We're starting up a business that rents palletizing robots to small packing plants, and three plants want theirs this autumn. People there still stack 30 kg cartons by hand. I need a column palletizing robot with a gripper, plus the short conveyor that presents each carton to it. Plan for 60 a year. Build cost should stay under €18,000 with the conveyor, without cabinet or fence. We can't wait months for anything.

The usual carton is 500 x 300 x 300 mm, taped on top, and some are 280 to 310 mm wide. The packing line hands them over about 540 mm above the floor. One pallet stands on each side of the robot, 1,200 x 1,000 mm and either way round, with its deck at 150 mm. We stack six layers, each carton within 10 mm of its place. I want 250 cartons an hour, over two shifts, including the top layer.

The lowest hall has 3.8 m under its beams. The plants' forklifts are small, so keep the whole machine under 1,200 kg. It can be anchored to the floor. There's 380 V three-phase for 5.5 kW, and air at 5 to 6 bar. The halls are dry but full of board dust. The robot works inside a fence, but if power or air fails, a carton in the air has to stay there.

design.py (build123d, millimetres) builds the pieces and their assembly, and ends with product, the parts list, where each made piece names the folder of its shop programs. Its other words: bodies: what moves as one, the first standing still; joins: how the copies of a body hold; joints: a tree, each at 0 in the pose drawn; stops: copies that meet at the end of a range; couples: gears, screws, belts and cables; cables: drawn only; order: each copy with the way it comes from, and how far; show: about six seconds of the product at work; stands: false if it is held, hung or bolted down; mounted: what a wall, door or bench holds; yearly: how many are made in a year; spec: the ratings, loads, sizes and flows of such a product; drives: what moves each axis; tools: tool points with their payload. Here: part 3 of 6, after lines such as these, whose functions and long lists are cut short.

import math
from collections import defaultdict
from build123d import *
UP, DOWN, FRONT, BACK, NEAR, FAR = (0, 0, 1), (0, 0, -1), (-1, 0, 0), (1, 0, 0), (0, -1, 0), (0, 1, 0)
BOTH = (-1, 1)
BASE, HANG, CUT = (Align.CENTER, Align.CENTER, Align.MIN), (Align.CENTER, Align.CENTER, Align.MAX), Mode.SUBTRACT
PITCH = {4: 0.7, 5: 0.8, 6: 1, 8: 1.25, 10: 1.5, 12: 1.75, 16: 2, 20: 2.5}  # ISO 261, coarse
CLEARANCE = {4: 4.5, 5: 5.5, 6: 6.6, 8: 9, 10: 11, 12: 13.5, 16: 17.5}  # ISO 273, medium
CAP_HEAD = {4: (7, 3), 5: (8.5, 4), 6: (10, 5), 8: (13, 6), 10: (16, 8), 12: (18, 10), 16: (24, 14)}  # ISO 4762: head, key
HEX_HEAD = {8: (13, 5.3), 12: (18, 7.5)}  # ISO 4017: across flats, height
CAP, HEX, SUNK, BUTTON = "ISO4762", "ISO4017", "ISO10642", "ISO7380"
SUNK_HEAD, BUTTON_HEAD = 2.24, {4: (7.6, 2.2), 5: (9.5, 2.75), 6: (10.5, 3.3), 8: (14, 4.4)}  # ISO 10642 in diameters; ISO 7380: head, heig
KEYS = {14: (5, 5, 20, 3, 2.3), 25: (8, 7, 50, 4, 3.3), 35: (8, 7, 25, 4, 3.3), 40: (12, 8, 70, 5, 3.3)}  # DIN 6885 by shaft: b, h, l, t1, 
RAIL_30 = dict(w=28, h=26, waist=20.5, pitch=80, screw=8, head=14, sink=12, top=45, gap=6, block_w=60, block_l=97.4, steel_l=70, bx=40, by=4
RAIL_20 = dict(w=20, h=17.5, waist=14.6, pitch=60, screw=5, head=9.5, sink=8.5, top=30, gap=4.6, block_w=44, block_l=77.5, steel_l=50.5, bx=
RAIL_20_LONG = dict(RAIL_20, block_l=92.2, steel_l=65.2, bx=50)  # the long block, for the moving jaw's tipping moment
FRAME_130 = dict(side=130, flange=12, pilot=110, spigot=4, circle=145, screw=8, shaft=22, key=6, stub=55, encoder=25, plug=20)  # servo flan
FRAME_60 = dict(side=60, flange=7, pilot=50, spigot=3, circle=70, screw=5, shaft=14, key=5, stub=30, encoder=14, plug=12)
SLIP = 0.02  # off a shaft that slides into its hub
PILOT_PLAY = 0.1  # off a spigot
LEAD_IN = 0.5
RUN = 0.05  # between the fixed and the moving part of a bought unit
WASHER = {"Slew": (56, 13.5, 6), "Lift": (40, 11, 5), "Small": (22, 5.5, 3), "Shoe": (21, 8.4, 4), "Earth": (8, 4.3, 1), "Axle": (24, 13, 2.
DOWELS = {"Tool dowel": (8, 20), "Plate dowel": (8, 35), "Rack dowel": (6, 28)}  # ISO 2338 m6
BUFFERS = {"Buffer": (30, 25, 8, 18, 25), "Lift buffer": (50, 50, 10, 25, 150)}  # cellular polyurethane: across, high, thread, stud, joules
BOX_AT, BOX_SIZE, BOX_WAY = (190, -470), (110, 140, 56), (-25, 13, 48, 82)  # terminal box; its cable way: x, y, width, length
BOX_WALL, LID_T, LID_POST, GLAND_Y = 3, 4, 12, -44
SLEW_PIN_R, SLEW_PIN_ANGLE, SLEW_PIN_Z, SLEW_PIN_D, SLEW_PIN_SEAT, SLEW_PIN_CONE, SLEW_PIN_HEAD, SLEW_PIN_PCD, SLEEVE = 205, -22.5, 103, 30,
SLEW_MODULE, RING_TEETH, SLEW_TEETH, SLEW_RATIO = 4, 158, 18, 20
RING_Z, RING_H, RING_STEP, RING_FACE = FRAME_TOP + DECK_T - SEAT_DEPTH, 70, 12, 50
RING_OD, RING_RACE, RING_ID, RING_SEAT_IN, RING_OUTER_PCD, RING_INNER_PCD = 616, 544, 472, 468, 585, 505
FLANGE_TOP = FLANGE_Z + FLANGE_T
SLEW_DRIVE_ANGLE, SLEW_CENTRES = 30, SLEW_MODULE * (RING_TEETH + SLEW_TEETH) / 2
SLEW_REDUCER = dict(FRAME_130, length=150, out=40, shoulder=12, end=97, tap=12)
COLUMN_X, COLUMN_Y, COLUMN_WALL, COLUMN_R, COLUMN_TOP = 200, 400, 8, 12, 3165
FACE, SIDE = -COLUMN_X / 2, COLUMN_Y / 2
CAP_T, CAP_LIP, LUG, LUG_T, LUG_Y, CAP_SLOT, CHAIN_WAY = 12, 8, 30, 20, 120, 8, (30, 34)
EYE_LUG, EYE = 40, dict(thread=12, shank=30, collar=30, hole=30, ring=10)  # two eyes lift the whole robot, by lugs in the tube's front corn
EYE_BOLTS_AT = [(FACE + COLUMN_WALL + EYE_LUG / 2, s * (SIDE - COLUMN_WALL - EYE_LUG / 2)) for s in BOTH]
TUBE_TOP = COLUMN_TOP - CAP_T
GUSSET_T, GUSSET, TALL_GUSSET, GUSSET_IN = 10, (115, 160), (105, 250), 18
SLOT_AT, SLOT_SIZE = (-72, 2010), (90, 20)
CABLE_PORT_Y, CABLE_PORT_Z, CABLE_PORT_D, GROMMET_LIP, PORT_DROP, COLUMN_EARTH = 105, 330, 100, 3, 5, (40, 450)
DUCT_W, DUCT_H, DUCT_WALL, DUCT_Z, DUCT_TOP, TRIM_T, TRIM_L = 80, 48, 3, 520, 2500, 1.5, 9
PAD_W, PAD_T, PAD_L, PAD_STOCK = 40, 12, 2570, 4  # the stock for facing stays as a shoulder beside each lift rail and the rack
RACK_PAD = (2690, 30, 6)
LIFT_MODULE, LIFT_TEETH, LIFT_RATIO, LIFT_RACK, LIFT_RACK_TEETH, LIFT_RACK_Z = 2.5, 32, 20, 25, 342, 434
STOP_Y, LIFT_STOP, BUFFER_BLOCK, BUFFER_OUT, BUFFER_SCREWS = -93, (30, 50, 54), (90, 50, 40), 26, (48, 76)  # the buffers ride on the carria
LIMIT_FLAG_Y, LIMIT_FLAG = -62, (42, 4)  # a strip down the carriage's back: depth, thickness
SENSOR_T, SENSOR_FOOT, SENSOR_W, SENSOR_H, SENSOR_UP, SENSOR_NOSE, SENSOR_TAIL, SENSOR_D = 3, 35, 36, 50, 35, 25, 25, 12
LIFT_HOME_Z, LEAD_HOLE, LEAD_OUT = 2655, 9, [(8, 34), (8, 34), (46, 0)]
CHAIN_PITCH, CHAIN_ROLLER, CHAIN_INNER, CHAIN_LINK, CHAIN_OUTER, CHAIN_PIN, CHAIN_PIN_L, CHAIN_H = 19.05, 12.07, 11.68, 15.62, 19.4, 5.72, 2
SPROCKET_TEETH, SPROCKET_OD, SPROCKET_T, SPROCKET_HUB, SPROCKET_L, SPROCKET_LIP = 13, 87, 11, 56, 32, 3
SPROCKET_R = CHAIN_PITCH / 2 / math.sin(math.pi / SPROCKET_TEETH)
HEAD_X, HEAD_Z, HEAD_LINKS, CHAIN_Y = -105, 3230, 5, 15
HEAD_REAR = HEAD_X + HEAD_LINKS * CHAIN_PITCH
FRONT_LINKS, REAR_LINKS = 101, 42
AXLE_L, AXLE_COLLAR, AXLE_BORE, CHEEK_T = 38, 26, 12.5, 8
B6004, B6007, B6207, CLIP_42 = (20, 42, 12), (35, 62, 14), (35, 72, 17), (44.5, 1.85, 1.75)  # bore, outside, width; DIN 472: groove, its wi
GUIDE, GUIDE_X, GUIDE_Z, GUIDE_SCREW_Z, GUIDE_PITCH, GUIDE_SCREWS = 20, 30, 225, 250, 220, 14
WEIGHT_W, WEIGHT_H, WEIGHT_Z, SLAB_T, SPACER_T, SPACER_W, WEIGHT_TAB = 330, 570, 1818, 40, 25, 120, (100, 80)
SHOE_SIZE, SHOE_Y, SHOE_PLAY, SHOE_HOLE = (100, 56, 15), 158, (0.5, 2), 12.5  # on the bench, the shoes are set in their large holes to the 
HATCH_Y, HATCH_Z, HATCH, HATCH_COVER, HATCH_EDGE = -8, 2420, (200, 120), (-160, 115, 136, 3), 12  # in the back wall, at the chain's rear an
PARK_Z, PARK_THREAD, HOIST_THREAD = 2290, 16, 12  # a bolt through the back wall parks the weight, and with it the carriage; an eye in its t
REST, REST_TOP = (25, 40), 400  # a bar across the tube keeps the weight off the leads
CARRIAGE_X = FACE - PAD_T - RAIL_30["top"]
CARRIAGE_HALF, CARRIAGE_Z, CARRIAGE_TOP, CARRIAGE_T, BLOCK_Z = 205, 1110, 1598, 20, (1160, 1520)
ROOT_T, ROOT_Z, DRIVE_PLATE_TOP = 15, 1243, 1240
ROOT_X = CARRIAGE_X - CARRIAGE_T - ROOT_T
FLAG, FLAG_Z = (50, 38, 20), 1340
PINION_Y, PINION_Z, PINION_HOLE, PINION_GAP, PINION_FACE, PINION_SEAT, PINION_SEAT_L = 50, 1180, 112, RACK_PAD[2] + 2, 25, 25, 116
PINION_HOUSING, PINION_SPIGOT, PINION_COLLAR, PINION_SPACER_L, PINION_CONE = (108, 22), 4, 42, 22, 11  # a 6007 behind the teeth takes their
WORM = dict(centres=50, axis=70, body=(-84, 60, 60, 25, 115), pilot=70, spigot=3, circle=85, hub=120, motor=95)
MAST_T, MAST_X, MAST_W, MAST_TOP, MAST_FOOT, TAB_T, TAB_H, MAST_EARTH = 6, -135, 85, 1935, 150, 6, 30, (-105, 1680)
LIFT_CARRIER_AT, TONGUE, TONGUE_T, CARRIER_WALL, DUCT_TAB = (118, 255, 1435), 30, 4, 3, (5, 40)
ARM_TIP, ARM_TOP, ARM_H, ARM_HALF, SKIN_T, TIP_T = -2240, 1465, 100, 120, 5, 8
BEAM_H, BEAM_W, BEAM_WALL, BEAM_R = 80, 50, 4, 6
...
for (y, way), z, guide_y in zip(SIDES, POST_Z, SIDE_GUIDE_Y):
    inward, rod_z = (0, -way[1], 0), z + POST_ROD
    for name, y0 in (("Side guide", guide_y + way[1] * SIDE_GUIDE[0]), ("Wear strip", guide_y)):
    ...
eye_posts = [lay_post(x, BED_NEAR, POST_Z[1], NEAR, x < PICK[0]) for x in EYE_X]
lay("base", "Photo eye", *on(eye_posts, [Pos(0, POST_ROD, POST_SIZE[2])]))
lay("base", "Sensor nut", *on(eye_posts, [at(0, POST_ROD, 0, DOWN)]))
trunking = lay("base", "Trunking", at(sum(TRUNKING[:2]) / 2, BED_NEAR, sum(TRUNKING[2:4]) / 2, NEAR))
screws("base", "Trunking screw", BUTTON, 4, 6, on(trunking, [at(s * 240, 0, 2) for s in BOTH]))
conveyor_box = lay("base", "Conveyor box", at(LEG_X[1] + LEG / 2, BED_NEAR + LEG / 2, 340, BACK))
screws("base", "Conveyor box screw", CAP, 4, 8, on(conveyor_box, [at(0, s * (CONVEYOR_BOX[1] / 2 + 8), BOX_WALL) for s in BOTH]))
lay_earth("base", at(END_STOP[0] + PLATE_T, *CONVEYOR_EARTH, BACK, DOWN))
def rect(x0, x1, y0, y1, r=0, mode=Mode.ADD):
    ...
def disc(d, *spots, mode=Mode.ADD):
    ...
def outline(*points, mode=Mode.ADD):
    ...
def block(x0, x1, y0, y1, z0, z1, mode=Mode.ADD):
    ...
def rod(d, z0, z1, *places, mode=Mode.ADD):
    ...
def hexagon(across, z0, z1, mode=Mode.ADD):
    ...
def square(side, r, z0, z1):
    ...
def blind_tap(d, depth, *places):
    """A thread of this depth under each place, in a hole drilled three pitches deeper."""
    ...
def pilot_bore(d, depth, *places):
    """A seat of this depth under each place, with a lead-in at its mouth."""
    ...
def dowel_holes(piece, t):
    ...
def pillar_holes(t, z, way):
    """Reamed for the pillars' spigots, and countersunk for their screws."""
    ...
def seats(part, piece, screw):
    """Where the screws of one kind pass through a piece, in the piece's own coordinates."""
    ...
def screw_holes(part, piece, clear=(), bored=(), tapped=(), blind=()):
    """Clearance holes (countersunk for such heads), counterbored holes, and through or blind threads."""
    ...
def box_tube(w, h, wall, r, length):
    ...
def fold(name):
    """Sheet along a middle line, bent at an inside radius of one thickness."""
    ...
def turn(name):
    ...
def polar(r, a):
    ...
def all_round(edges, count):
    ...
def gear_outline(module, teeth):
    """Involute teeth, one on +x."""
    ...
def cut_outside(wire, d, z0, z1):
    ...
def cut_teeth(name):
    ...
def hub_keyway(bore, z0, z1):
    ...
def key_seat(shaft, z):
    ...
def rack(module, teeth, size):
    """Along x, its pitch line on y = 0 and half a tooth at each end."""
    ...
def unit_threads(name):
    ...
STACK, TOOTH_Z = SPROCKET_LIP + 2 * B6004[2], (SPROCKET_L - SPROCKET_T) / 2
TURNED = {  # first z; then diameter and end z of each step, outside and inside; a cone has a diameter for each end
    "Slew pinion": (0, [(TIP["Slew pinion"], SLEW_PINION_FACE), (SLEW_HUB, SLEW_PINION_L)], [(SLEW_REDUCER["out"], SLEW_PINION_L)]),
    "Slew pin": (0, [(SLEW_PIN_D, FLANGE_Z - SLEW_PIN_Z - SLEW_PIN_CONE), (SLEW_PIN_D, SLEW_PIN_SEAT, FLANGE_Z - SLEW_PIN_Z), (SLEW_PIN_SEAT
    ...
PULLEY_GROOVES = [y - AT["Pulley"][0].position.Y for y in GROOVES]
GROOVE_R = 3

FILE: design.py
def keyed_gear(name, bore):
    with BuildPart() as p:
        turn(name)
        hub_keyway(bore, 0, TURNED[name][1][-1][1])
        cut_teeth(name)
    return p.part


def make_slew_pinion():
    return keyed_gear("Slew pinion", SLEW_REDUCER["out"])


def washer(size):
    outside, hole, t = WASHER[size]
    with BuildPart() as p:
        with BuildSketch():
            disc(outside)
            disc(hole, mode=CUT)
        extrude(amount=t)
    return p.part


def make_slew_end_washer():
    return washer("Slew")


def make_lift_end_washer():
    return washer("Lift")


def make_small_end_washer():
    return washer("Small")


# ================================================================== column
def make_column_tube():
    home = AT["Column tube"][0].inverse()
    with BuildPart() as p:
        box_tube(COLUMN_X, COLUMN_Y, COLUMN_WALL, COLUMN_R, TUBE_TOP - FLANGE_TOP)
        with BuildSketch(Plane(home * at(SLOT_AT[0], -SIDE, SLOT_AT[1], NEAR, UP))):
            SlotOverall(*SLOT_SIZE)
        extrude(amount=-COLUMN_WALL, mode=CUT)
        rod(CABLE_PORT_D, -COLUMN_WALL, 0, home * at(-FACE, CABLE_PORT_Y, CABLE_PORT_Z, BACK), mode=CUT)
        with BuildSketch(Plane(home * AT["Hatch cover"][0])):
            SlotOverall(*HATCH)
            disc(CLEARANCE[PARK_THREAD], (PARK_Z - HATCH_Z, 0))
        extrude(amount=-COLUMN_WALL, mode=CUT)
        rod(LEAD_HOLE, -COLUMN_WALL, 0, *[home * place * Pos(spot) for place, spot in zip(LIFT_SENSORS, LEAD_OUT)], mode=CUT)
        rod(CLEARANCE[8], -COLUMN_WALL, 0, *[home * at(-FACE, y, z, BACK) for y, z in CLAMP_HOLES], mode=CUT)
        screw_holes(p.part, "Column tube", clear=["Guide screw"], tapped=["Lift rail screw", "Lift rack screw", "Hatch screw", "Sensor bracket screw", "Earth screw"])
    return p.part


def gusset(foot, height, t, land=10):
    with BuildPart() as p:
        with BuildSketch():
            outline((0, 0), (foot, 0), (foot, land), (land, height), (0, height))
        extrude(amount=t)
    return p.part


def make_gusset():
    return gusset(*GUSSET, GUSSET_T)


def make_tall_gusset():
    return gusset(*TALL_GUSSET, GUSSET_T)


def shouldered_pad(name, length, width, t, shoulder, screw):
    with BuildPart() as p:
        Box(length, width, t + PAD_STOCK, align=BASE)
        block(-length / 2, length / 2, -width / 2, shoulder, t, t + PAD_STOCK, CUT)
        screw_holes(p.part, name, tapped=[screw])
    return p.part


def make_rail_pad():
    return shouldered_pad("Rail pad", PAD_L, PAD_W, PAD_T, RAIL_30["w"] / 2, "Lift rail screw")


def make_rack_pad():
    return shouldered_pad("Rack pad", *RACK_PAD, LIFT_RACK - RACK_PAD[1] / 2, "Lift rack screw")


def make_lift_stop():
    with BuildPart() as p:
        Box(*LIFT_STOP, align=BASE)
    return p.part


def make_weight_rest():
    with BuildPart() as p:
        Box(COLUMN_X - 2 * COLUMN_WALL, *REST, align=BASE)
    return p.part


def make_hatch_cover():
    low, high, width, t = HATCH_COVER
    with BuildPart() as p:
        with BuildSketch():
            rect(low, high, -width / 2, width / 2, 6)
        extrude(amount=t)
        screw_holes(p.part, "Hatch cover", clear=["Hatch screw"])
    return p.part


def make_eye_lug():
    with BuildPart() as p:
        with BuildSketch() as s:
            Rectangle(EYE_LUG, EYE_LUG)
            chamfer(s.vertices(), COLUMN_R - COLUMN_WALL)  # clears the tube's corner
            disc(EYE["thread"], mode=CUT)
        extrude(amount=LUG_T)
    return p.part


def make_cap_lug():
    with BuildPart() as p:
        Box(LUG, LUG, LUG_T, align=BASE)
        screw_holes(p.part, "Cap lug", tapped=["Cap screw"])
    return p.part


def make_cable_duct():
    with BuildPart() as p:
        with BuildSketch():
            rect(-DUCT_W / 2, DUCT_W / 2, 0, DUCT_H)
            rect(DUCT_WALL - DUCT_W / 2, DUCT_W / 2 - DUCT_WALL, DUCT_WALL, DUCT_H, mode=CUT)
        extrude(amount=DUCT_TOP - DUCT_Z)
    return p.part


def make_duct_tab():
    return folded("Duct tab", tapped=["Cable chain screw"])


def make_lift_rack():
    with BuildPart() as p:
        rack(LIFT_MODULE, LIFT_RACK_TEETH, LIFT_RACK)
        screw_holes(p.part, "Lift rack", bored=["Lift rack screw"])
    return p.part


def make_guide_bar():
    with BuildPart() as p:
        Box(GUIDE, GUIDE, TUBE_TOP - GUIDE_Z, align=BASE)
        screw_holes(p.part, "Guide bar", tapped=["Guide screw"], blind=["Bar screw"])
    return p.part


# ================================================================== head and counterweight
def make_column_cap():
    with BuildPart() as p:
        with BuildSketch():
            rect(FACE - CAP_LIP, -FACE, -SIDE, SIDE, COLUMN_R)
            with Locations((GUIDE_X, CHAIN_Y)):
                RectangleRounded(*CHAIN_WAY, 6, mode=CUT)
            disc(CLEARANCE[EYE["thread"]], *EYE_BOLTS_AT, mode=CUT)
            with Locations(*[(bar.position.X, bar.position.Y) for bar in AT["Guide bar"]]):
                SlotCenterToCenter(CAP_SLOT, CLEARANCE[8], rotation=90, mode=CUT)  # the bars follow the tube's width as rolled
        extrude(amount=CAP_T)
        screw_holes(p.part, "Column cap", clear=["Cap screw"])
    return p.part


def make_head_cheek():
    span, up, lobe = HEAD_REAR - HEAD_X, HEAD_Z - COLUMN_TOP, 26
    with BuildPart() as p:
        with BuildSketch() as s:
            outline((0, 0), (span + 2 * lobe, 0), (span + lobe, up + lobe), (-lobe, up + lobe), (-lobe, lobe))
            fillet(s.vertices().filter_by(lambda v: v.Y > 0), lobe - 2)
        extrude(amount=CHEEK_T)
        screw_holes(p.part, "Head cheek", clear=["Axle bolt"])
    return p.part


def sprocket_outline():
    """ISO 606 form: roller seats, one on +x, and flanks struck from the next seat."""
    step, seat, tip = 2 * math.pi / SPROCKET_TEETH, 0.505 * CHAIN_ROLLER, SPROCKET_OD / 2
    flank = CHAIN_PITCH - seat
    top = math.acos((tip ** 2 + SPROCKET_R ** 2 - flank ** 2) / (2 * tip * SPROCKET_R))
    here, feet = Vector(SPROCKET_R, 0), []
    with BuildLine() as tooth:
        for s in BOTH:
            beside, crest = Vector(polar(SPROCKET_R, s * step)), Vector(polar(tip, s * (step - top)))
            feet.append(here + (beside - here).normalized() * seat)
            ThreePointArc(feet[-1], beside + (feet[-1] + crest - beside * 2).normalized() * flank, crest)
        ThreePointArc(feet[0], (SPROCKET_R - seat, 0), feet[1])
        ThreePointArc(*[polar(tip, a) for a in (step - top, step / 2, top)])
    return all_round(tooth.edges(), SPROCKET_TEETH)


def make_head_sprocket():
    with BuildPart() as p:
        turn("Head sprocket")
        cut_outside(sprocket_outline(), SPROCKET_OD + CHAIN_PITCH, 0, SPROCKET_L)
        rod(CLIP_42[0], STACK, STACK + CLIP_42[1], mode=CUT)  # DIN 472 groove
    return p.part


def turned(name):
    with BuildPart() as p:
        turn(name)
    return p.part


def make_head_axle():
    return turned("Head axle")


def make_axle_spacer():
    return turned("Axle spacer")


def make_rear_slab():
    with BuildPart() as p:
        block(-WEIGHT_W / 2, WEIGHT_W / 2, 0, WEIGHT_H, 0, SLAB_T)
        rod(PARK_THREAD, 0, SLAB_T, Pos(HATCH_Y, PARK_Z - WEIGHT_Z), mode=CUT)
        screw_holes(p.part, "Rear slab", tapped=["Weight screw"], blind=["Shoe screw"])
    return p.part


def make_front_slab():
    left, right, top = CHAIN_Y - WEIGHT_TAB[0] / 2, CHAIN_Y + WEIGHT_TAB[0] / 2, WEIGHT_H + WEIGHT_TAB[1]
    with BuildPart() as p:
        with BuildSketch():
            rect(-WEIGHT_W / 2, WEIGHT_W / 2, 0, WEIGHT_H)
            rect(left, right, WEIGHT_H, top)
        extrude(amount=SLAB_T)
        blind_tap(HOIST_THREAD, 2 * HOIST_THREAD, at(CHAIN_Y, top, SLAB_T / 2, FAR))
        screw_holes(p.part, "Front slab", clear=["Weight screw"], tapped=["Anchor screw"], blind=["Shoe screw"])
    return p.part


def make_weight_spacer():
    with BuildPart() as p:
        block(-SPACER_W / 2, SPACER_W / 2, 0, WEIGHT_H, 0, SPACER_T)
        screw_holes(p.part, "Weight spacer", clear=["Weight screw"])
    return p.part


def make_guide_shoe():
    with BuildPart() as p:
        with BuildSketch():
            RectangleRounded(*SHOE_SIZE[:2], 4)
            rect(-GUIDE / 2 - SHOE_PLAY[0], GUIDE / 2 + SHOE_PLAY[0], SIDE - COLUMN_WALL - GUIDE - SHOE_PLAY[1] - SHOE_Y, SHOE_SIZE[1], mode=CUT)
        extrude(amount=SHOE_SIZE[2])
        rod(SHOE_HOLE, -2 * SHOE_SIZE[2], 0, *seats(p.part, "Guide shoe", "Shoe screw"), mode=CUT)
    return p.part


# ================================================================== carriage and lift drive
def make_carriage_plate():
    with BuildPart() as p:
        with BuildSketch():
            rect(-CARRIAGE_HALF, CARRIAGE_HALF, 0, CARRIAGE_TOP - CARRIAGE_Z)
            disc(PINION_HOLE, (-PINION_Y, PINION_Z - CARRIAGE_Z), mode=CUT)
        extrude(amount=CARRIAGE_T)
        screw_holes(p.part, "Carriage plate", bored=["Lift block screw"], tapped=["Root screw", "Drive plate screw", "Anchor screw", "Buffer screw"])
        dowel_holes("Carriage plate", CARRIAGE_T)
    return p.part


def make_buffer_block():
    length, width, t = BUFFER_BLOCK
    d, height, thread, stud, joules = BUFFERS["Lift buffer"]
    with BuildPart() as p:
        block(0, length, -width / 2, width / 2, 0, t)
        blind_tap(thread, stud + 2 * PITCH[thread], at(0, 0, BUFFER_OUT, FRONT))
        screw_holes(p.part, "Buffer block", clear=["Buffer screw"])
    return p.part


def make_limit_flag():
    with BuildPart() as p:
        block(0, LIMIT_FLAG[0], 0, CARRIAGE_TOP - CARRIAGE_Z, 0, LIMIT_FLAG[1])
    return p.part


def make_home_flag():
    with BuildPart() as p:
        with BuildSketch():
            outline((0, 0), (FLAG[0], 0), (FLAG[0], -FLAG[1]), (FLAG[0] - FLAG[2], -FLAG[1]), (0, -FLAG[2] / 2))
        extrude(amount=FLAG[2])
    return p.part


def make_mast():
    front, top, head = CARRIAGE_X - CARRIAGE_T - MAST_X, MAST_TOP - CARRIAGE_TOP, AT["Mast tab"][0].position.X - MAST_X
    with BuildPart() as p:
        with BuildSketch():
            outline((front, -MAST_FOOT), (0, -MAST_FOOT), (MAST_W, -TAB_H), (MAST_W, top - 2 * TAB_H), (head, top - TAB_H), (head, top), (0, top), (0, TAB_H), (front, 0))
        extrude(amount=MAST_T)
        screw_holes(p.part, "Mast", tapped=["Earth screw"])
    return p.part


def make_mast_tab():
    with BuildPart() as p:
        block(-TAB_H, LIFT_CARRIER_AT[1] - CARRIAGE_HALF - MAST_T, -TAB_H / 2, TAB_H / 2, 0, TAB_T)
        screw_holes(p.part, "Mast tab", tapped=["Cable chain screw"])
    return p.part


def make_drive_plate():
    with BuildPart() as p:
        block(-CARRIAGE_HALF, CARRIAGE_HALF, 0, DRIVE_PLATE_TOP - CARRIAGE_Z, 0, ROOT_T)
        pilot_bore(WORM["pilot"], ROOT_T, Pos(-PINION_Y, PINION_Z - CARRIAGE_Z, ROOT_T))  # one pilot for the gearbox and the bearing's housing
        screw_holes(p.part, "Drive plate", clear=["Drive plate screw", "Gearbox screw"])
        dowel_holes("Drive plate", ROOT_T)
    return p.part


def make_pinion_housing():
    with BuildPart() as p:
        turn("Pinion housing")  # the bearing's outer ring floats along its bore; the gearbox locates the shaft
        screw_holes(p.part, "Pinion housing", bored=["Gearbox screw"])
    return p.part


def make_pinion_spacer():
    return turned("Pinion spacer")


def make_lift_pinion():
    with BuildPart() as p:
        turn("Lift pinion")
        key_seat(PINION_SEAT, WORM["axis"])
        screw_holes(p.part, "Lift pinion", blind=["Lift end screw"])
        cut_teeth("Lift pinion")
    return p.part


# ================================================================== arm
def make_root_plate():
    with BuildPart() as p:
        block(-CARRIAGE_HALF, CARRIAGE_HALF, 0, CARRIAGE_TOP - ROOT_Z, 0, ROOT_T)
        screw_holes(p.part, "Root plate", clear=["Root screw"])
        dowel_holes("Root plate", ROOT_T)
    return p.part


def beam(name, *tapped):
    with BuildPart() as p:
        box_tube(BEAM_W, BEAM_H, BEAM_WALL, BEAM_R, ROOT_X - ARM_TIP - TIP_T)
        screw_holes(p.part, name, tapped=["Arm rail screw", "Stop screw", *tapped])
    return p.part


def make_near_beam():
    return beam("Near beam")


def make_far_beam():
    return beam("Far beam", "Cable chain screw")


def make_arm_side():
    tip = ARM_TIP + TIP_T - ROOT_X
    with BuildPart() as p:
        with BuildSketch():
            outline((0, CARRIAGE_TOP - ARM_TOP), (UPPER_GUSSET - ROOT_X, 0), (tip, 0), (tip, -ARM_H), (LOWER_GUSSET - ROOT_X, -ARM_H), (0, ROOT_Z - ARM_TOP))
        extrude(amount=SKIN_T)
    return p.part


def make_arm_tip():
    with BuildPart() as p:
        Box(2 * ARM_HALF, ARM_H, TIP_T, align=BASE)
    return p.part


def make_arm_tie():
    with BuildPart() as p:
        Box(ARM_TIE_L, 2 * BEAM_Y - BEAM_W, TIP_T, align=BASE)
    return p.part


def arm_pad(name, inner, *tapped):
    with BuildPart() as p:
        Box(ARM_PAD_X[1] - ARM_PAD_X[0], ARM_PAD_OUT - inner, ARM_PAD_T, align=BASE)
        screw_holes(p.part, name, tapped=["Arm rail screw", "Stop screw", *tapped])
        dowel_holes(name, ARM_PAD_T)
    return p.part


def make_near_pad():
    return arm_pad("Near pad", NEAR_PAD_IN, "Reach rack screw")


def make_far_pad():
    return arm_pad("Far pad", FAR_PAD_IN)


def folded(name, **holes):
    with BuildPart() as p:
        fold(name)
        screw_holes(p.part, name, **holes)
    return p.part


def make_trough():
    return folded("Trough")


def make_cable_shield():
    x0, x1, z0, z1, t = SHIELD
    with BuildPart() as p:
        with BuildSketch():
            rect(0, x1 - x0, 0, z1 - z0, 4)
            disc(TIE_HOLE, *[(x, z1 - z0 - 14) for x in (60, 130)], mode=CUT)  # for cable ties
        extrude(amount=t)
    return p.part


def make_reach_rack():
    with BuildPart() as p:
        rack(REACH_MODULE, REACH_RACK_TEETH, REACH_RACK)
        screw_holes(p.part, "Reach rack", bored=["Reach rack screw"])
        dowel_holes("Reach rack", REACH_RACK)
    return p.part


def make_stop_block():
    with BuildPart() as p:
        Box(*STOP_SIZE, align=BASE)
        rod(BUFFERS["Buffer"][2], -STOP_SIZE[0], 0, at(STOP_SIZE[0] / 2, 0, BUFFER_UP, BACK), mode=CUT)
        screw_holes(p.part, "Stop block", clear=["Stop screw"])
    return p.part

def make_sensor_tab():
    width, height, edge = SENSOR_TAB
    with BuildPart() as p:
        with BuildSketch():
            rect(-width / 2, width / 2, -edge, height - edge, 4)
            disc(SENSOR_D + 0.5, mode=CUT)
        extrude(amount=SENSOR_T)
    return p.part


# ================================================================== trolley and wrist
def make_riser():
    with BuildPart() as p:
        block(TROLLEY_FRONT, TROLLEY_REAR, -RISER_W / 2, RISER_W / 2, 0, RISER_T)
        screw_holes(p.part, "Riser", clear=["Trolley screw"])
    return p.part


def hose_ways():
    with Locations((HOSE_WAY[0], 0)):
        SlotOverall(HOSE_WAY[2], HOSE_WAY[1], rotation=90, mode=CUT)
    disc(SWITCH_WAY[2], SWITCH_WAY[:2], mode=CUT)


def make_trolley_plate():
    with BuildPart() as p:
        with BuildSketch():
            rect(TROLLEY_FRONT, TROLLEY_REAR, -BEAM_Y - RISER_W / 2, BEAM_Y + RISER_W / 2, 3)
            disc(HOUSING_BORE, mode=CUT)
            hose_ways()
        extrude(amount=TROLLEY_T)
        pilot_bore(B6207[1], BEARING_PILOT, at(0, 0, 0, DOWN))  # the upper 6207 stands out of its housing as the pilot
        pillar_holes(TROLLEY_T, 0, DOWN)
        screw_holes(p.part, "Trolley plate", clear=["Trolley screw"], tapped=["Housing screw", "Air screw"])
    return p.part


def make_pillar():
    with BuildPart() as p:
        turn("Pillar")
        screw_holes(p.part, "Pillar", blind=["Pillar screw", "Pillar foot screw"])
    return p.part


REDUCER_SEATS = [(AT[name][0].position.X - WRIST_X, AT[name][0].position.Y) for name in ("Reach reducer", "Wrist reducer")]


def make_motor_deck():
    with BuildPart() as p:
        with BuildSketch():
            rect(MOTOR_DECK_FRONT, MOTOR_DECK_REAR, -MOTOR_DECK_HALF, MOTOR_DECK_HALF, 3)
            disc(MOTOR_DECK_BORE, mode=CUT)
            hose_ways()
        extrude(amount=MOTOR_DECK_T)
        pilot_bore(FRAME_60["pilot"], MOTOR_DECK_T, *[at(x, y, MOTOR_DECK_T) for x, y in REDUCER_SEATS])
        pillar_holes(MOTOR_DECK_T, MOTOR_DECK_T, UP)
        screw_holes(p.part, "Motor deck", clear=["Small reducer screw"], tapped=["Chain bracket screw", "Earth screw"])
    return p.part


def make_reach_pinion():
    return keyed_gear("Reach pinion", REACH_REDUCER["out"])


def make_wrist_pinion():
    return keyed_gear("Wrist pinion", WRIST_REDUCER["out"])


def make_wrist_gear():
    return keyed_gear("Wrist gear", B6207[0])


def make_chain_bracket():
    with BuildPart() as p:
        fold("Chain bracket")
        block(-CHAIN_BRACKET_FOOT, 0, 0, CHAIN_BRACKET_STEP[0], 0, CHAIN_BRACKET_STEP[1], CUT)
        screw_holes(p.part, "Chain bracket", clear=["Chain bracket screw"], tapped=["Cable chain screw"])
    return p.part


def make_wrist_housing():
    with BuildPart() as p:
        turn("Wrist housing")
        rod(HOUSING_VENT[0], 0, HOUSING_D, Rot(0, 0, HOUSING_VENT[2]) * at(0, 0, HOUSING_VENT[1], BACK), mode=CUT)
        screw_holes(p.part, "Wrist housing", clear=["Housing screw"])
    return p.part


def make_outer_spacer():
    return turned("Outer spacer")


def make_inner_spacer():
    return turned("Inner spacer")


def make_spindle():
    with BuildPart() as p:
        turn("Spindle")  # its top carries an M35 x 1.5 thread for the KM7 nut
        key_seat(B6207[0], SPINDLE_KEY)
        dowel_holes("Spindle", TOOL_T)
        rod(SCREW["Tool screw"][1], 0, TOOL_T, *ring(TOOL_PCD, 6, 0), mode=CUT)
    return p.part


# ================================================================== clamp
def make_clamp_plate():
    with BuildPart() as p:
        with BuildSketch():
            RectangleRounded(TOP_L, TOP_W, 6)
            disc(TOP_WAY_D, *TOP_WAYS, mode=CUT)  # for the hoses and leads
        extrude(amount=TOP_T)
        pilot_bore(TOOL_PILOT, TOP_T, at(0, 0, TOP_T))
        screw_holes(p.part, "Clamp plate", clear=["Tool screw"], tapped=["Jaw rail screw", "Jaw block screw", "Valve screw", "Air screw", "Clamp box screw"])
        dowel_holes("Clamp plate", TOP_T)
    return p.part


def make_jaw_block():
    face = JAW_Y - JAW_BLOCK_Y
    with BuildPart() as p:
        block(face - JAW_BLOCK[0], face, -JAW_BLOCK[1] / 2, JAW_BLOCK[1] / 2, 0, RAIL_20["top"])
        screw_holes(p.part, "Jaw block", clear=["Jaw block screw"], blind=["Tab screw"])
    return p.part


def make_jaw_shelf():
    with BuildPart() as p:
        Box(2 * SHELF_HALF, SHELF_W, CARRIER_T, align=BASE)
        screw_holes(p.part, "Jaw shelf", clear=["Jaw block screw"])
    return p.part


def jaw_bar(name, screw):
    with BuildPart() as p:
        block(-BAR_HALF, BAR_HALF, 0, SHELF_TOP - CARRIER_T - BAR_Z, 0, CARRIER_T)
        screw_holes(p.part, name, clear=[screw], tapped=["Panel screw"])
    return p.part


def make_fixed_bar():
    return jaw_bar("Fixed bar", "Cylinder screw")


def make_moving_bar():
    return jaw_bar("Moving bar", "Rod screw")


def make_jaw_rib():
    with BuildPart() as p:
        with BuildSketch():
            outline((0, 0), (RIB[0], 0), (RIB[0], -CARRIER_T), (CARRIER_T, -RIB[1]), (0, -RIB[1]))
        extrude(amount=CARRIER_T)
    return p.part


def make_near_panel():
    half, top, tab, peak = (JAW_HALF - JAW_SPLIT) / 2, PANEL_TOP - PANEL_Z, PANEL_TAB[0] / 2, PANEL_TAB[1] - PANEL_Z
    side = [(half, 0), (half, top), (tab + 22, top), (tab, peak)]
    with BuildPart() as p:
        with BuildSketch() as s:
            outline(*side, *[(-x, y) for x, y in side[::-1]])
            fillet(s.vertices(), 6)
        extrude(amount=PANEL_T)
        screw_holes(p.part, "Near panel", clear=["Panel screw", "Tab screw"])
    return p.part


def make_far_panel():
    with BuildPart() as p:
        with BuildSketch() as s:
            rect(-JAW_HALF, JAW_HALF, 0, FAR_PANEL_TOP[1] - FAR_PANEL_Z)
            fillet(s.vertices().group_by(Axis.Y)[-1], 25)
            fillet(s.vertices().group_by(Axis.Y)[0], 6)
            rect(-TOP_L / 2 - 4, TOP_L / 2 + 4, FAR_PANEL_TOP[0] - FAR_PANEL_Z, TOOL_Z, 4, CUT)  # the top plate and its rails pass
            disc(ROD_ACCESS, (0, RAM_Z - FAR_PANEL_Z), mode=CUT)  # for the rod screw's head
        extrude(amount=PANEL_T)
        screw_holes(p.part, "Far panel", clear=["Panel screw"])
    return p.part


def lining(half, z):
    with BuildPart() as p:
        with BuildSketch():
            rect(-half, half, 0, LINING_TOP - z, 6)
        extrude(amount=LINING_T)
    return p.part


def make_near_lining():
    return lining((JAW_HALF - JAW_SPLIT) / 2, PANEL_Z)


def make_far_lining():
    return lining(JAW_HALF, FAR_PANEL_Z)


def make_pad_bar():
    with BuildPart() as p:
        Box(*PAD_BAR, align=BASE)
        rod(PAD_THREAD, 0, PAD_BAR[2], *[Pos(0, y - AT["Pad bar"][0].position.Y) for y in PRESS_PADS], mode=CUT)
    return p.part


def make_rod_link():
    with BuildPart() as p:
        turn("Rod link")  # its M10 stud goes into the floating joint
        rod(ROD_STUD[0], -ROD_RELIEF[1], 0, mode=CUT)
        rod(ROD_RELIEF[0], -ROD_RELIEF[1], 0)
        for s in BOTH:
            block(s * ROD_FLATS[0] / 2, s * RAM["rod"], -RAM["rod"], RAM["rod"], *ROD_FLATS[1:], CUT)
        screw_holes(p.part, "Rod link", blind=["Rod screw"])
    return p.part


# ================================================================== conveyor
def make_near_infeed_side():
    return folded("Near infeed side", clear=["Roller screw", "Splice screw", "Post screw"], tapped=["Cover screw"])


def make_far_infeed_side():
    return folded("Far infeed side", clear=["Roller screw", "Splice screw", "Post screw"])


def make_near_pick_side():
    return folded("Near pick side", clear=["Roller screw", "Splice screw", "Post screw"], tapped=["Cover screw", "Trunking screw"])


def make_far_pick_side():
    return folded("Far pick side", clear=["Roller screw", "Splice screw"])


def make_infeed_cover():
    return folded("Infeed cover", clear=["Cover screw"])


def make_pick_cover():
    return folded("Pick cover", clear=["Cover screw"])

def leg(name, *tapped):
    with BuildPart() as p:
        box_tube(LEG, LEG, LEG_WALL, LEG_R, ANGLE_Z - LEG_CAP_T - LEG_Z - PLUG_T)
        screw_holes(p.part, name, tapped=tapped)
    return p.part


def make_leg():
    return leg("Leg")


def make_box_leg():
    return leg("Box leg", "Conveyor box screw")


def make_leg_plug():
    with BuildPart() as p:
        with BuildSketch():
            RectangleRounded(LEG, LEG, LEG_R)
            disc(12, mode=CUT)
        extrude(amount=PLUG_T)
    return p.part


def make_leg_cap():
    with BuildPart() as p:
        square(LEG, LEG_R, 0, LEG_CAP_T)  # closes the tube
    return p.part


def brace(side, length):
    with BuildPart() as p:
        box_tube(side, side, BRACE_WALL, BRACE_R, length)
    return p.part


def make_brace():
    return brace(BRACE, BED_W - 2 * LEG)


def make_stretcher():
    return brace(STRETCHER, LEG_X[1] - LEG_X[0] - BRACE)


def side_plate(name, length, height, t=PLATE_T, **holes):
    with BuildPart() as p:
        with BuildSketch():
            rect(0, length, 0, height, 2)
        extrude(amount=t)
        screw_holes(p.part, name, **holes)
    return p.part


def make_splice_plate():
    return side_plate("Splice plate", SPLICE[1] - SPLICE[0], SPLICE[3] - SPLICE[2], clear=["Post screw"], tapped=["Splice screw"])


def make_skirt():
    return side_plate("Skirt", SKIRT[1] - SKIRT[0], ANGLE_Z - SKIRT[2], clear=["Bed screw", "Tie screw"])


def make_stop_arm():
    return side_plate("Stop arm", *STOP_ARM)


def make_fence():
    return side_plate("Fence", FENCE[1] - FENCE[0], FENCE[3] - FENCE[2], ANGLE_T)


def make_box_side():
    with BuildPart() as p:
        with BuildSketch():
            rect(0, DRIVE_BOX[1] - DRIVE_BOX[0], 0, ANGLE_Z - DRIVE_BOX[2], 2)
            with Locations((WINDOW[0] - DRIVE_BOX[0], WINDOW[1] - DRIVE_BOX[2])):
                RectangleRounded(*WINDOW[2:], 3, mode=CUT)
        extrude(amount=PLATE_T)
        screw_holes(p.part, "Box side", clear=["Floor screw", "Window screw"])
    return p.part


def make_end_stop():
    with BuildPart() as p:
        with BuildSketch():
            rect(-BED_W / 2, BED_W / 2, 0, END_STOP[2] - END_STOP[1], 3)
        extrude(amount=PLATE_T)
        screw_holes(p.part, "End stop", tapped=["Earth screw"])
    return p.part


def make_box_floor():
    with BuildPart() as p:
        Box(DRIVE_BOX[1] - DRIVE_BOX[0], UNDER_W, FLOOR_T, align=BASE)
        screw_holes(p.part, "Box floor", blind=["Floor screw"])
    return p.part


def make_motor_plate():
    up = PULLEY_AT[1] - AT["Motor plate"][0].position.Z
    with BuildPart() as p:
        with BuildSketch():
            rect(-MOTOR_PLATE_W / 2, MOTOR_PLATE_W / 2, 0, up + MOTOR_PLATE_W / 2, 2)
            disc(GEARMOTOR["pilot"] + 0.5, (0, up), mode=CUT)
        extrude(amount=PLATE_T)
        screw_holes(p.part, "Motor plate", clear=["Conveyor motor screw"])
    return p.part


def make_window_cover():
    with BuildPart() as p:
        with BuildSketch():
            RectangleRounded(WINDOW[2] + 46, WINDOW[3] + 32, 4)
        extrude(amount=WINDOW_T)
        screw_holes(p.part, "Window cover", clear=["Window screw"])
    return p.part


def belt_grooves(*heights):
    with Locations(*[(0, 0, z) for z in heights]):
        Torus(BELT_R - BELT_D / 2 + GROOVE_R, GROOVE_R, mode=CUT)
    for z in heights:
        with BuildSketch(Plane.XZ) as mouth:
            rect(BELT_R - BELT_D / 2 + GROOVE_R, ROLLER_D, z - GROOVE_R, z + GROOVE_R)
        revolve(mouth.sketch, Axis.Z, mode=CUT)


def make_pulley():
    with BuildPart() as p:
        turn("Pulley")
        belt_grooves(*PULLEY_GROOVES)
        hub_keyway(GEARMOTOR["out"], 0, PULLEY_L)
    return p.part


def make_pusher_bed():
    with BuildPart() as p:
        Box(PUSHER_BED_L, UNDER_W, FLOOR_T, align=BASE)
        screw_holes(p.part, "Pusher bed", clear=["Pusher cylinder screw"], tapped=["Pusher rail screw"], blind=["Bed screw"])
    return p.part


def make_tie_bar():
    with BuildPart() as p:
        rod(TIE_BAR_D, 0, UNDER_W)
        screw_holes(p.part, "Tie bar", blind=["Tie screw"])
    return p.part


def make_pusher_shoe():
    with BuildPart() as p:
        Box(*PUSHER_SHOE, align=BASE)
        screw_holes(p.part, "Pusher shoe", clear=["Pusher shoe screw"], blind=["Pusher screw"])
    return p.part


def make_pusher_yoke():
    half = PUSHER_RAIL_X + PUSHER_FINGER / 2
    with BuildPart() as p:
        with BuildSketch() as s:
            rect(-half, half, PUSHER_FOOT, RAIL_20["top"] + PUSHER_SHOE[2] - PUSH_RAM[2] / 2)
            rect(-YOKE_LOBE[0], YOKE_LOBE[0], YOKE_LOBE[1], PUSHER_FOOT)
            fillet(s.vertices(), 4)
        extrude(amount=PUSHER_T)
        screw_holes(p.part, "Pusher yoke", clear=["Pusher screw", "Pusher rod screw"])
    return p.part


def make_pusher():
    x0, x1, z0, z1 = [v - origin for v, origin in zip(PUSHER_BLADE, (PUSHER_X, PUSHER_X, *[AT["Pusher"][0].position.Z] * 2))]
    with BuildPart() as p:
        with BuildSketch() as s:
            rect(x0, x1, z0, z1)
            for side in BOTH:  # two fingers rise between the rollers
                rect((side * ROLLER_PITCH - PUSHER_FINGER) / 2, (side * ROLLER_PITCH + PUSHER_FINGER) / 2, PUSHER_FOOT, z0)
            fillet(s.vertices(), 4)
            disc(EYE_HOLE, (EYE_X[0] - PUSHER_X, AT["Photo eye"][0].position.Z - AT["Pusher"][0].position.Z), mode=CUT)
        extrude(amount=PUSHER_T)
        screw_holes(p.part, "Pusher", clear=["Pusher screw"])
    return p.part


def guide_strip(name):
    with BuildPart() as p:
        with BuildSketch():
            RectangleRounded(SIDE_GUIDE[2], SIDE_GUIDE[1], 2)
        extrude(amount=SIDE_GUIDE[0])
        screw_holes(p.part, name, clear=["Guide rod screw"])
    return p.part


def make_side_guide():
    return guide_strip("Side guide")


def make_wear_strip():
    return guide_strip("Wear strip")


def make_post():
    low, high = POST_SLOT
    with BuildPart() as p:
        with BuildSketch():
            rect(-POST_SIZE[0] / 2, POST_SIZE[0] / 2, 0, POST_SIZE[1])
            with Locations((0, (low + high) / 2)):
                SlotCenterToCenter(high - low, CLEARANCE[6], rotation=90, mode=CUT)  # sets the height
            disc(GUIDE_ROD_D + 0.2, (0, POST_ROD), mode=CUT)
        extrude(amount=POST_SIZE[2])
        rod(KNOB["thread"], POST_ROD - POST_SIZE[1], 0, at(0, POST_SIZE[1], POST_SIZE[2] / 2, FAR), mode=CUT)
    return p.part


def make_post_shim():
    with BuildPart() as p:
        Box(POST_SIZE[0], POST_SCREWS[1] - POST_SCREWS[0] + 20, ORANGE_T, align=BASE)
        screw_holes(p.part, "Post shim", clear=["Post screw"])
    return p.part


def make_guide_rod():
    with BuildPart() as p:
        turn("Guide rod")
        screw_holes(p.part, "Guide rod", blind=["Guide rod screw"])
    return p.part


# ================================================================== bought: fasteners
def make_screw(name):
    standard, d, length = SCREW[name]
    key = CAP_HEAD[d][1]
    with BuildPart() as p:
        rod(d, -length, 0)
        if standard == CAP:
            rod(CAP_HEAD[d][0], 0, d)
            hexagon(key, d / 2, d, CUT)
        elif standard == HEX:
            hexagon(HEX_HEAD[d][0], 0, HEX_HEAD[d][1])
        elif standard == SUNK:
            Cone(0, SUNK_HEAD * d / 2, SUNK_HEAD * d / 2, align=HANG)
            hexagon(key - 1, -0.4 * d, 0, CUT)
        else:
            head, height = BUTTON_HEAD[d]
            Cone(head / 2, head / 3.5, height, align=BASE)
            hexagon(key - 1, height / 3, height, CUT)
    return p.part


def make_nut(d, across, height):
    with BuildPart() as p:
        hexagon(across, 0, height)
        rod(d, 0, height, mode=CUT)
    return p.part


def make_shoe_washer():
    return washer("Shoe")


def make_axle_washer():
    return washer("Axle")


def make_earth_washer():
    return washer("Earth")  # drawn pressed flat, without its teeth


def make_post_washer():
    return washer("Post")


def make_shelf_washer():
    return washer("Shelf")


def make_dowel(name):
    d, length = DOWELS[name]
    with BuildPart() as p:
        rod(d, 0, length)
        chamfer(p.edges().filter_by(GeomType.CIRCLE), LEAD_IN)
    return p.part


def make_key(shaft):
    width, height, length = KEYS[shaft][:3]
    with BuildPart() as p:
        with BuildSketch():
            SlotOverall(length, width)
        extrude(amount=height)
    return p.part

def make_bearing_ring(bearing, outer):
    bore, outside, width = bearing
    race = {B6004: 27, B6007: 45, B6207: 47}[bearing]
    with BuildPart() as p:
        rod(outside if outer else race, 0, width)
        rod(race + 2 * RUN if outer else bore, 0, width, mode=CUT)
        chamfer(p.edges().filter_by(GeomType.CIRCLE).group_by(Edge.radius)[-1 if outer else 0], LEAD_IN)
        if bearing == B6007:  # only its balls keep the outer ring in line; they are drawn as one bead
            with Locations((0, 0, width / 2)):
                Torus(race / 2, 4 + 2 * RUN * outer, mode=CUT if outer else Mode.ADD)
    return p.part


def make_sprocket_clip():
    groove, width, t = CLIP_42
    with BuildPart() as p:
        with BuildSketch():
            disc(groove)
            disc(groove - 7, (0, -0.7), mode=CUT)
            disc(5.5, *[(s * 6, 3 - groove / 2) for s in BOTH])
            disc(2.5, *[(s * 6, 3 - groove / 2) for s in BOTH], mode=CUT)
            disc(groove, mode=Mode.INTERSECT)
            rect(-3.5, 3.5, -groove, 0, mode=CUT)
        extrude(amount=t)
    return p.part


def make_spindle_nut():
    with BuildPart() as p:
        with BuildSketch():
            disc(NUT_KM7[0])
            disc(B6207[0], mode=CUT)
            with PolarLocations(NUT_KM7[0] / 2, 4):
                Rectangle(4, 5, mode=CUT)
        extrude(amount=NUT_KM7[1])
    return p.part


def make_eye_bolt():
    with BuildPart() as p:
        rod(EYE["thread"], -EYE["shank"], 0)
        Cone(EYE["collar"] / 2, 0.4 * EYE["ring"], 0.9 * EYE["ring"], align=BASE)
        with Locations(at(0, 0, EYE["hole"] / 2 + EYE["ring"] + LEAD_IN, BACK)):
            Torus((EYE["hole"] + EYE["ring"]) / 2, EYE["ring"] / 2)
    return p.part


def make_buffer(name):
    d, height, thread, stud, joules = BUFFERS[name]
    with BuildPart() as p:
        rod(d, 0, height)
        fillet(p.edges().sort_by(Axis.Z)[-1], 2)
        rod(thread, -stud, 0)
    return p.part


def make_slew_sleeve():
    """Drawn free: it is stretched over the pin."""
    outside, bore, height = SLEEVE
    with BuildPart() as p:
        rod(outside, 0, height)
        rod(bore, 0, height, mode=CUT)
    return p.part


def make_star_knob():
    d = KNOB["d"]
    with BuildPart() as p:
        with BuildSketch(Plane.XY.offset(KNOB["neck"])) as star:
            disc(d)
            with PolarLocations(0.56 * d, 7):
                Circle(0.15 * d, mode=CUT)
            fillet(star.vertices(), 0.06 * d)
        extrude(amount=KNOB["h"] - KNOB["neck"])
        rod(KNOB["hub"], 0, KNOB["neck"])
        rod(KNOB["thread"], -KNOB["stud"], 0)
    return p.part


def make_foot(d, base, nut, height, top):
    """Dished base, hexagon and stud."""
    with BuildPart() as p:
        rod(base, 0, height / 6)
        with Locations((0, 0, height / 6)):
            Cone(base / 2, d / 1.5, height / 3, align=BASE)
        hexagon(nut, 0.75 * height, height)
        rod(d, 0, top)
    return p.part


def make_levelling_foot():
    """Its stud swivels in the dish, so that it still levels when the lug is anchored; both are drawn as one"""
    reach, width, t, hole = FOOT_LUG
    foot = make_foot(12, 60, 17, 28, 108)
    with BuildPart() as p:
        with BuildSketch():
            SlotCenterPoint((reach / 2, 0), (reach, 0), width)
            disc(hole, (reach, 0), mode=CUT)
        extrude(amount=t)
        add(foot)
    return p.part


# ================================================================== bought: guides, drives and chains
def circle_taps(frame, z, way, depth):
    return frame["screw"], depth, ring(frame["circle"], 4, z, 45, way)


def block_taps(rail):
    return [(rail["screw"], rail["deep"], grid(rail["bx"], rail["by"], rail["top"]))]


def shaft_tap(unit):
    return [(unit["tap"], 2.5 * unit["tap"] + 1.5, [at(0, 0, -unit["end"], DOWN)])]


WORM_MOTOR = AT["Lift gearbox"][0].inverse() * AT["Lift motor"][0]
REDUCERS = {"Slew": SLEW_REDUCER, "Reach": REACH_REDUCER, "Wrist": WRIST_REDUCER}
UNIT_TAPS = {  # thread, depth, mouths
    "Slewing ring inner": [(16, 36, ring(RING_INNER_PCD, 16, RING_H, 11.25))],
    "Lift block": block_taps(RAIL_30),
    "Small block": block_taps(RAIL_20),
    "Long block": block_taps(RAIL_20_LONG),
    **{f"{name} reducer": [circle_taps(unit, z, way, 2 * unit["screw"] + 3) for z, way in ((0, DOWN), (unit["length"], UP))] for name, unit in REDUCERS.items()},
    **{f"{name} reducer output": shaft_tap(unit) for name, unit in REDUCERS.items()},
    "Lift gearbox": [(8, 17, ring(WORM["circle"], 4, 0, 45, DOWN)), (8, 15, on([WORM_MOTOR], ring(FRAME_130["circle"], 4, 0, 45)))],
    "Conveyor motor": [(6, 14, ring(GEARMOTOR["circle"], 4, 0, 45, DOWN))],
    "Conveyor motor shaft": shaft_tap(GEARMOTOR),
    "Roller axle": [(8, 16, [at(0, 0, s * (BED_W / 2 - ANGLE_T), (0, 0, s)) for s in BOTH])],
    "Clamp cylinder": [(8, 16, grid(RAM["holes"], RAM["holes"], 0, DOWN)), (G18[0], 7.5, RAM_PORTS)],
    "Clamp piston": [(10, 16, [at(0, 0, RAM["length"] + RAM["nose"])])],
    "Floating joint": [(ROD_STUD[0], FLOATING_JOINT["socket"], [at(0, 0, FLOATING_JOINT["length"])])],
    "Clamp valve": [(G18[0], 7.5, [at(x, 0, VALVE_SIZE[2]) for x in VALVE_PORTS])],
    "Pusher cylinder": [(6, 12, PUSH_FEET), (G18[0], 7.5, PUSH_PORTS)],
    "Pusher piston": [(8, 16, [at(0, 0, PUSH_HEAD)])],
    "Terminal box": [(4, 12, grid(BOX_SIZE[0] - LID_POST, BOX_SIZE[1] - LID_POST, BOX_SIZE[2])), (12, BOX_WALL, [AT["Terminal box"][0].inverse() * AT[name][0] for name in ("Cable gland", "Air inlet")])],
}
RING_BALLS = (RING_RACE / 2, (RING_H + RING_STEP) / 2, 10)  # track: radius, height, ball radius


def make_slewing_ring_outer():
    teeth = gear_outline(SLEW_MODULE, RING_TEETH)
    rim = Pos(0, 0, RING_H - RING_FACE) * Rot(0, 0, SLEW_DRIVE_ANGLE) * Face(teeth, [Wire.make_circle(RING_OD / 2 - 2)])
    with BuildPart() as p:
        rod(RING_OD, 0, RING_H)
        rod(RING_RACE + 1, 0, RING_H, mode=CUT)
        with Locations((0, 0, RING_BALLS[1])):
            Torus(RING_BALLS[0], RING_BALLS[2] + 2 * RUN, mode=CUT)
        screw_holes(p.part, "Slewing ring outer", bored=["Ring screw"])
        extrude(rim, RING_FACE, dir=UP)
    return p.part


def make_slewing_ring_inner():
    with BuildPart() as p:
        rod(RING_RACE, 0, RING_H)
        rod(RING_ID, 0, RING_H, mode=CUT)
        with Locations((0, 0, RING_BALLS[1] - RING_STEP)):
            Torus(RING_BALLS[0], RING_BALLS[2])
        unit_threads("Slewing ring inner")
    return p.part


def rail_section(rail, play=0):
    w, waist, h = rail["w"] / 2 + play, rail["waist"] / 2 + play, rail["h"]
    side = [(w, 0), (w, 0.45 * h), (waist, 0.58 * h), (waist, 0.68 * h), (w, 0.8 * h), (w, h + play)]
    with BuildSketch(Plane.YZ) as section:
        outline(*side, *[(-y, z) for y, z in side[::-1]])
    return section.sketch


def make_rail(rail, length):
    section = rail_section(rail)
    with BuildPart() as p:
        extrude(section, length / 2, both=True)
        rod(rail["screw"] + 1, -rail["h"], 0, *rail_seats(rail, length), mode=CUT)
        rod(rail["head"], 0, rail["sink"], *rail_seats(rail, length), mode=CUT)
    return p.part


def make_rail_block(name, rail):
    section = rail_section(rail, 3 * RUN)
    with BuildPart() as p:
        for length, inset in ((rail["steel_l"], 0), (rail["block_l"], 1)):
            block(-length / 2, length / 2, inset - rail["block_w"] / 2, rail["block_w"] / 2 - inset, rail["gap"], rail["top"] - inset)
        extrude(section, rail["block_l"], both=True, mode=CUT)
        unit_threads(name)
    return p.part


def servo_section(frame):
    with BuildSketch() as section:
        RectangleRounded(frame["side"], frame["side"], frame["side"] / 12)
        with PolarLocations(frame["circle"] / 2 + frame["screw"], 4, 45):
            Circle(2.1 * frame["screw"], mode=CUT)  # the screwdriver passes
    return section.sketch

def make_servo(frame, length):
    """Case with stator, bearings and power socket; the flange's face is z = 0."""
    section = servo_section(frame)
    with BuildPart() as p:
        extrude(section, length)
        square(frame["side"], frame["side"] / 12, 0, frame["flange"])
        rod(frame["pilot"] - PILOT_PLAY, -frame["spigot"], 0)
        rod(frame["plug"], 0, frame["plug"], at(frame["side"] / 2, 0, length - frame["plug"], BACK))
        rod(frame["shaft"] + 2 * RUN, -frame["spigot"], length, mode=CUT)
        rod(0.55 * frame["side"] + 1, 2 * frame["flange"] - RUN, length - frame["flange"] + RUN, mode=CUT)
        rod(frame["screw"] + 1, 0, frame["flange"], *ring(frame["circle"], 4, 0, 45), mode=CUT)
    return p.part


def make_servo_encoder(frame):
    section = servo_section(frame)
    with BuildPart() as p:
        extrude(section, frame["encoder"])
        chamfer(p.faces().sort_by(Axis.Z)[-1].edges(), frame["encoder"] / 8)
        rod(frame["plug"] - 2, -2, frame["plug"], at(frame["side"] / 2, 0, frame["encoder"] / 2 - 1, BACK))
    return p.part


def make_servo_shaft(frame, length):
    with BuildPart() as p:
        rod(frame["shaft"], -frame["stub"], length - 1)
        rod(0.55 * frame["side"], 2 * frame["flange"], length - frame["flange"])
        block(0, frame["shaft"] / 2 + 2, -frame["key"] / 2, frame["key"] / 2, 2 - frame["stub"], -frame["spigot"] - 4)  # sold with its key
    return p.part


def reducer_levels(unit):
    """Heights of the planet carrier's underside and top, and of the input hub's underside."""
    hub = unit["length"] - unit["stub"] - unit["flange"]
    return unit["flange"], hub - 0.2, hub


def make_reducer(name):
    unit = REDUCERS[name]
    side, length, (low, high, hub) = unit["side"], unit["length"], reducer_levels(unit)
    with BuildPart() as p:
        square(side, side / 12, 0, 2 * unit["flange"] + 4)
        rod(0.92 * side, 0, length)
        square(side, side / 12, length - unit["stub"], length)
        rod(unit["pilot"] - PILOT_PLAY, -unit["spigot"], 0)
        rod(1.25 * unit["out"] + 2 * RUN, -unit["spigot"], low, mode=CUT)
        rod(0.65 * side + 1, low - RUN, high + RUN, mode=CUT)
        rod(2 * unit["shaft"] + 2 * RUN, high, length, mode=CUT)
        rod(2 * unit["shaft"] + 8, hub + 4 - RUN, hub + 10 + RUN, mode=CUT)
        rod(unit["pilot"], length - unit["spigot"] - 1, length, mode=CUT)
        unit_threads(f"{name} reducer")
    return p.part


def motor_socket(frame, z, side=1):
    rod(frame["shaft"], z - frame["stub"] - 1, z, mode=CUT)
    block(0, side * (frame["shaft"] / 2 + 2.3), -frame["key"] / 2, frame["key"] / 2, z - frame["stub"], z, CUT)


def make_reducer_input(name):
    unit = REDUCERS[name]
    hub, top = reducer_levels(unit)[2], unit["length"] - unit["spigot"] - 2
    with BuildPart() as p:
        rod(2 * unit["shaft"], hub, top)
        rod(2 * unit["shaft"] + 7, hub + 4, hub + 10)
        motor_socket(unit, unit["length"], -1 if name == "Slew" else 1)
    return p.part


def output_shaft(name, unit, low, high, carrier):
    with BuildPart() as p:
        rod(carrier, low, high)
        rod(1.25 * unit["out"], -unit["shoulder"], low)
        rod(unit["out"] - SLIP, -unit["end"], 0)
        key_seat(unit["out"], -(unit["shoulder"] + unit["end"]) / 2)
        unit_threads(name)
    return p.part


def make_reducer_output(name):
    unit = REDUCERS[name]
    return output_shaft(f"{name} reducer output", unit, *reducer_levels(unit)[:2], 0.65 * unit["side"])


WORM_D, WORM_WHEEL, WORM_HUB, WORM_COLLAR = 24, (74, 24), 40, 34


def make_lift_gearbox():
    x0, x1, half, z0, z1 = WORM["body"]
    wheel, width = WORM_WHEEL
    with BuildPart() as p:
        block(x0, x1, -half, half, z0, z1)
        fillet(p.edges().filter_by(Axis.Z), 8)
        rod(WORM["circle"] + 17, 0, z0)
        rod(WORM["circle"] + 5, z1, WORM["hub"] - 2)
        rod(WORM["pilot"] - PILOT_PLAY, -WORM["spigot"], 0)
        rod(WORM["pilot"] - 4, half - WORM["motor"], 0, WORM_MOTOR)
        with BuildSketch(Plane(WORM_MOTOR)):
            RectangleRounded(FRAME_130["side"], FRAME_130["side"], 10)
        extrude(amount=-FRAME_130["flange"] - 5)
        rod(FRAME_130["pilot"], -FRAME_130["spigot"] - 1, 0, WORM_MOTOR, mode=CUT)
        rod(WORM_COLLAR + 2 * RUN, -FRAME_130["stub"] - 8 - RUN, 0, WORM_MOTOR, mode=CUT)
        rod(WORM_COLLAR + 8, -30 - RUN, -20 + RUN, WORM_MOTOR, mode=CUT)
        rod(WORM_D + 4, -WORM["motor"] - half + 10, 0, WORM_MOTOR, mode=CUT)
        rod(WORM_HUB + 2 * RUN, -WORM["spigot"], WORM["hub"], mode=CUT)
        rod(PINION_COLLAR + 2, -WORM["spigot"], 1, mode=CUT)
        rod(wheel + 2, WORM["axis"] - width / 2 - RUN, WORM["axis"] + width / 2 + RUN, mode=CUT)
        unit_threads("Lift gearbox")
    return p.part


def make_lift_gearbox_worm():
    with BuildPart() as p:
        rod(WORM_COLLAR, -FRAME_130["stub"] - 8, -FRAME_130["spigot"] - 2)
        rod(WORM_COLLAR + 7, -30, -20)
        rod(WORM_D, -WORM["motor"] - WORM["body"][2] + 12, -FRAME_130["stub"])
        motor_socket(FRAME_130, 0)
    return p.part


def make_lift_gearbox_output():
    with BuildPart() as p:
        rod(WORM_HUB, 0, WORM["hub"])
        rod(WORM_WHEEL[0], WORM["axis"] - WORM_WHEEL[1] / 2, WORM["axis"] + WORM_WHEEL[1] / 2)
        pilot_bore(PINION_SEAT, WORM["hub"], at(0, 0, 0, DOWN))
        hub_keyway(PINION_SEAT, 0, WORM["hub"])
    return p.part


def chain_pins():
    """Up from the carriage, over both sprockets and down to the counterweight."""
    step = 2 * math.pi / SPROCKET_TEETH
    over = [Vector(polar(SPROCKET_R, math.pi - k * step)) for k in range(8)]
    front = [over[0] - Vector(0, k * CHAIN_PITCH) for k in range(FRONT_LINKS, 0, -1)]
    top = [over[3] + Vector(k * CHAIN_PITCH, 0) for k in range(1, HEAD_LINKS)]
    rear = [p + Vector(HEAD_REAR - HEAD_X, 0) for p in over[3:]]
    return front + over[:4] + top + rear + [rear[-1] - Vector(0, k * CHAIN_PITCH) for k in range(1, REAR_LINKS + 1)]


def link_places(pins):
    return [Location((a + b) / 2, math.degrees(math.atan2((b - a).Y, (b - a).X))) for a, b in zip(pins, pins[1:])]
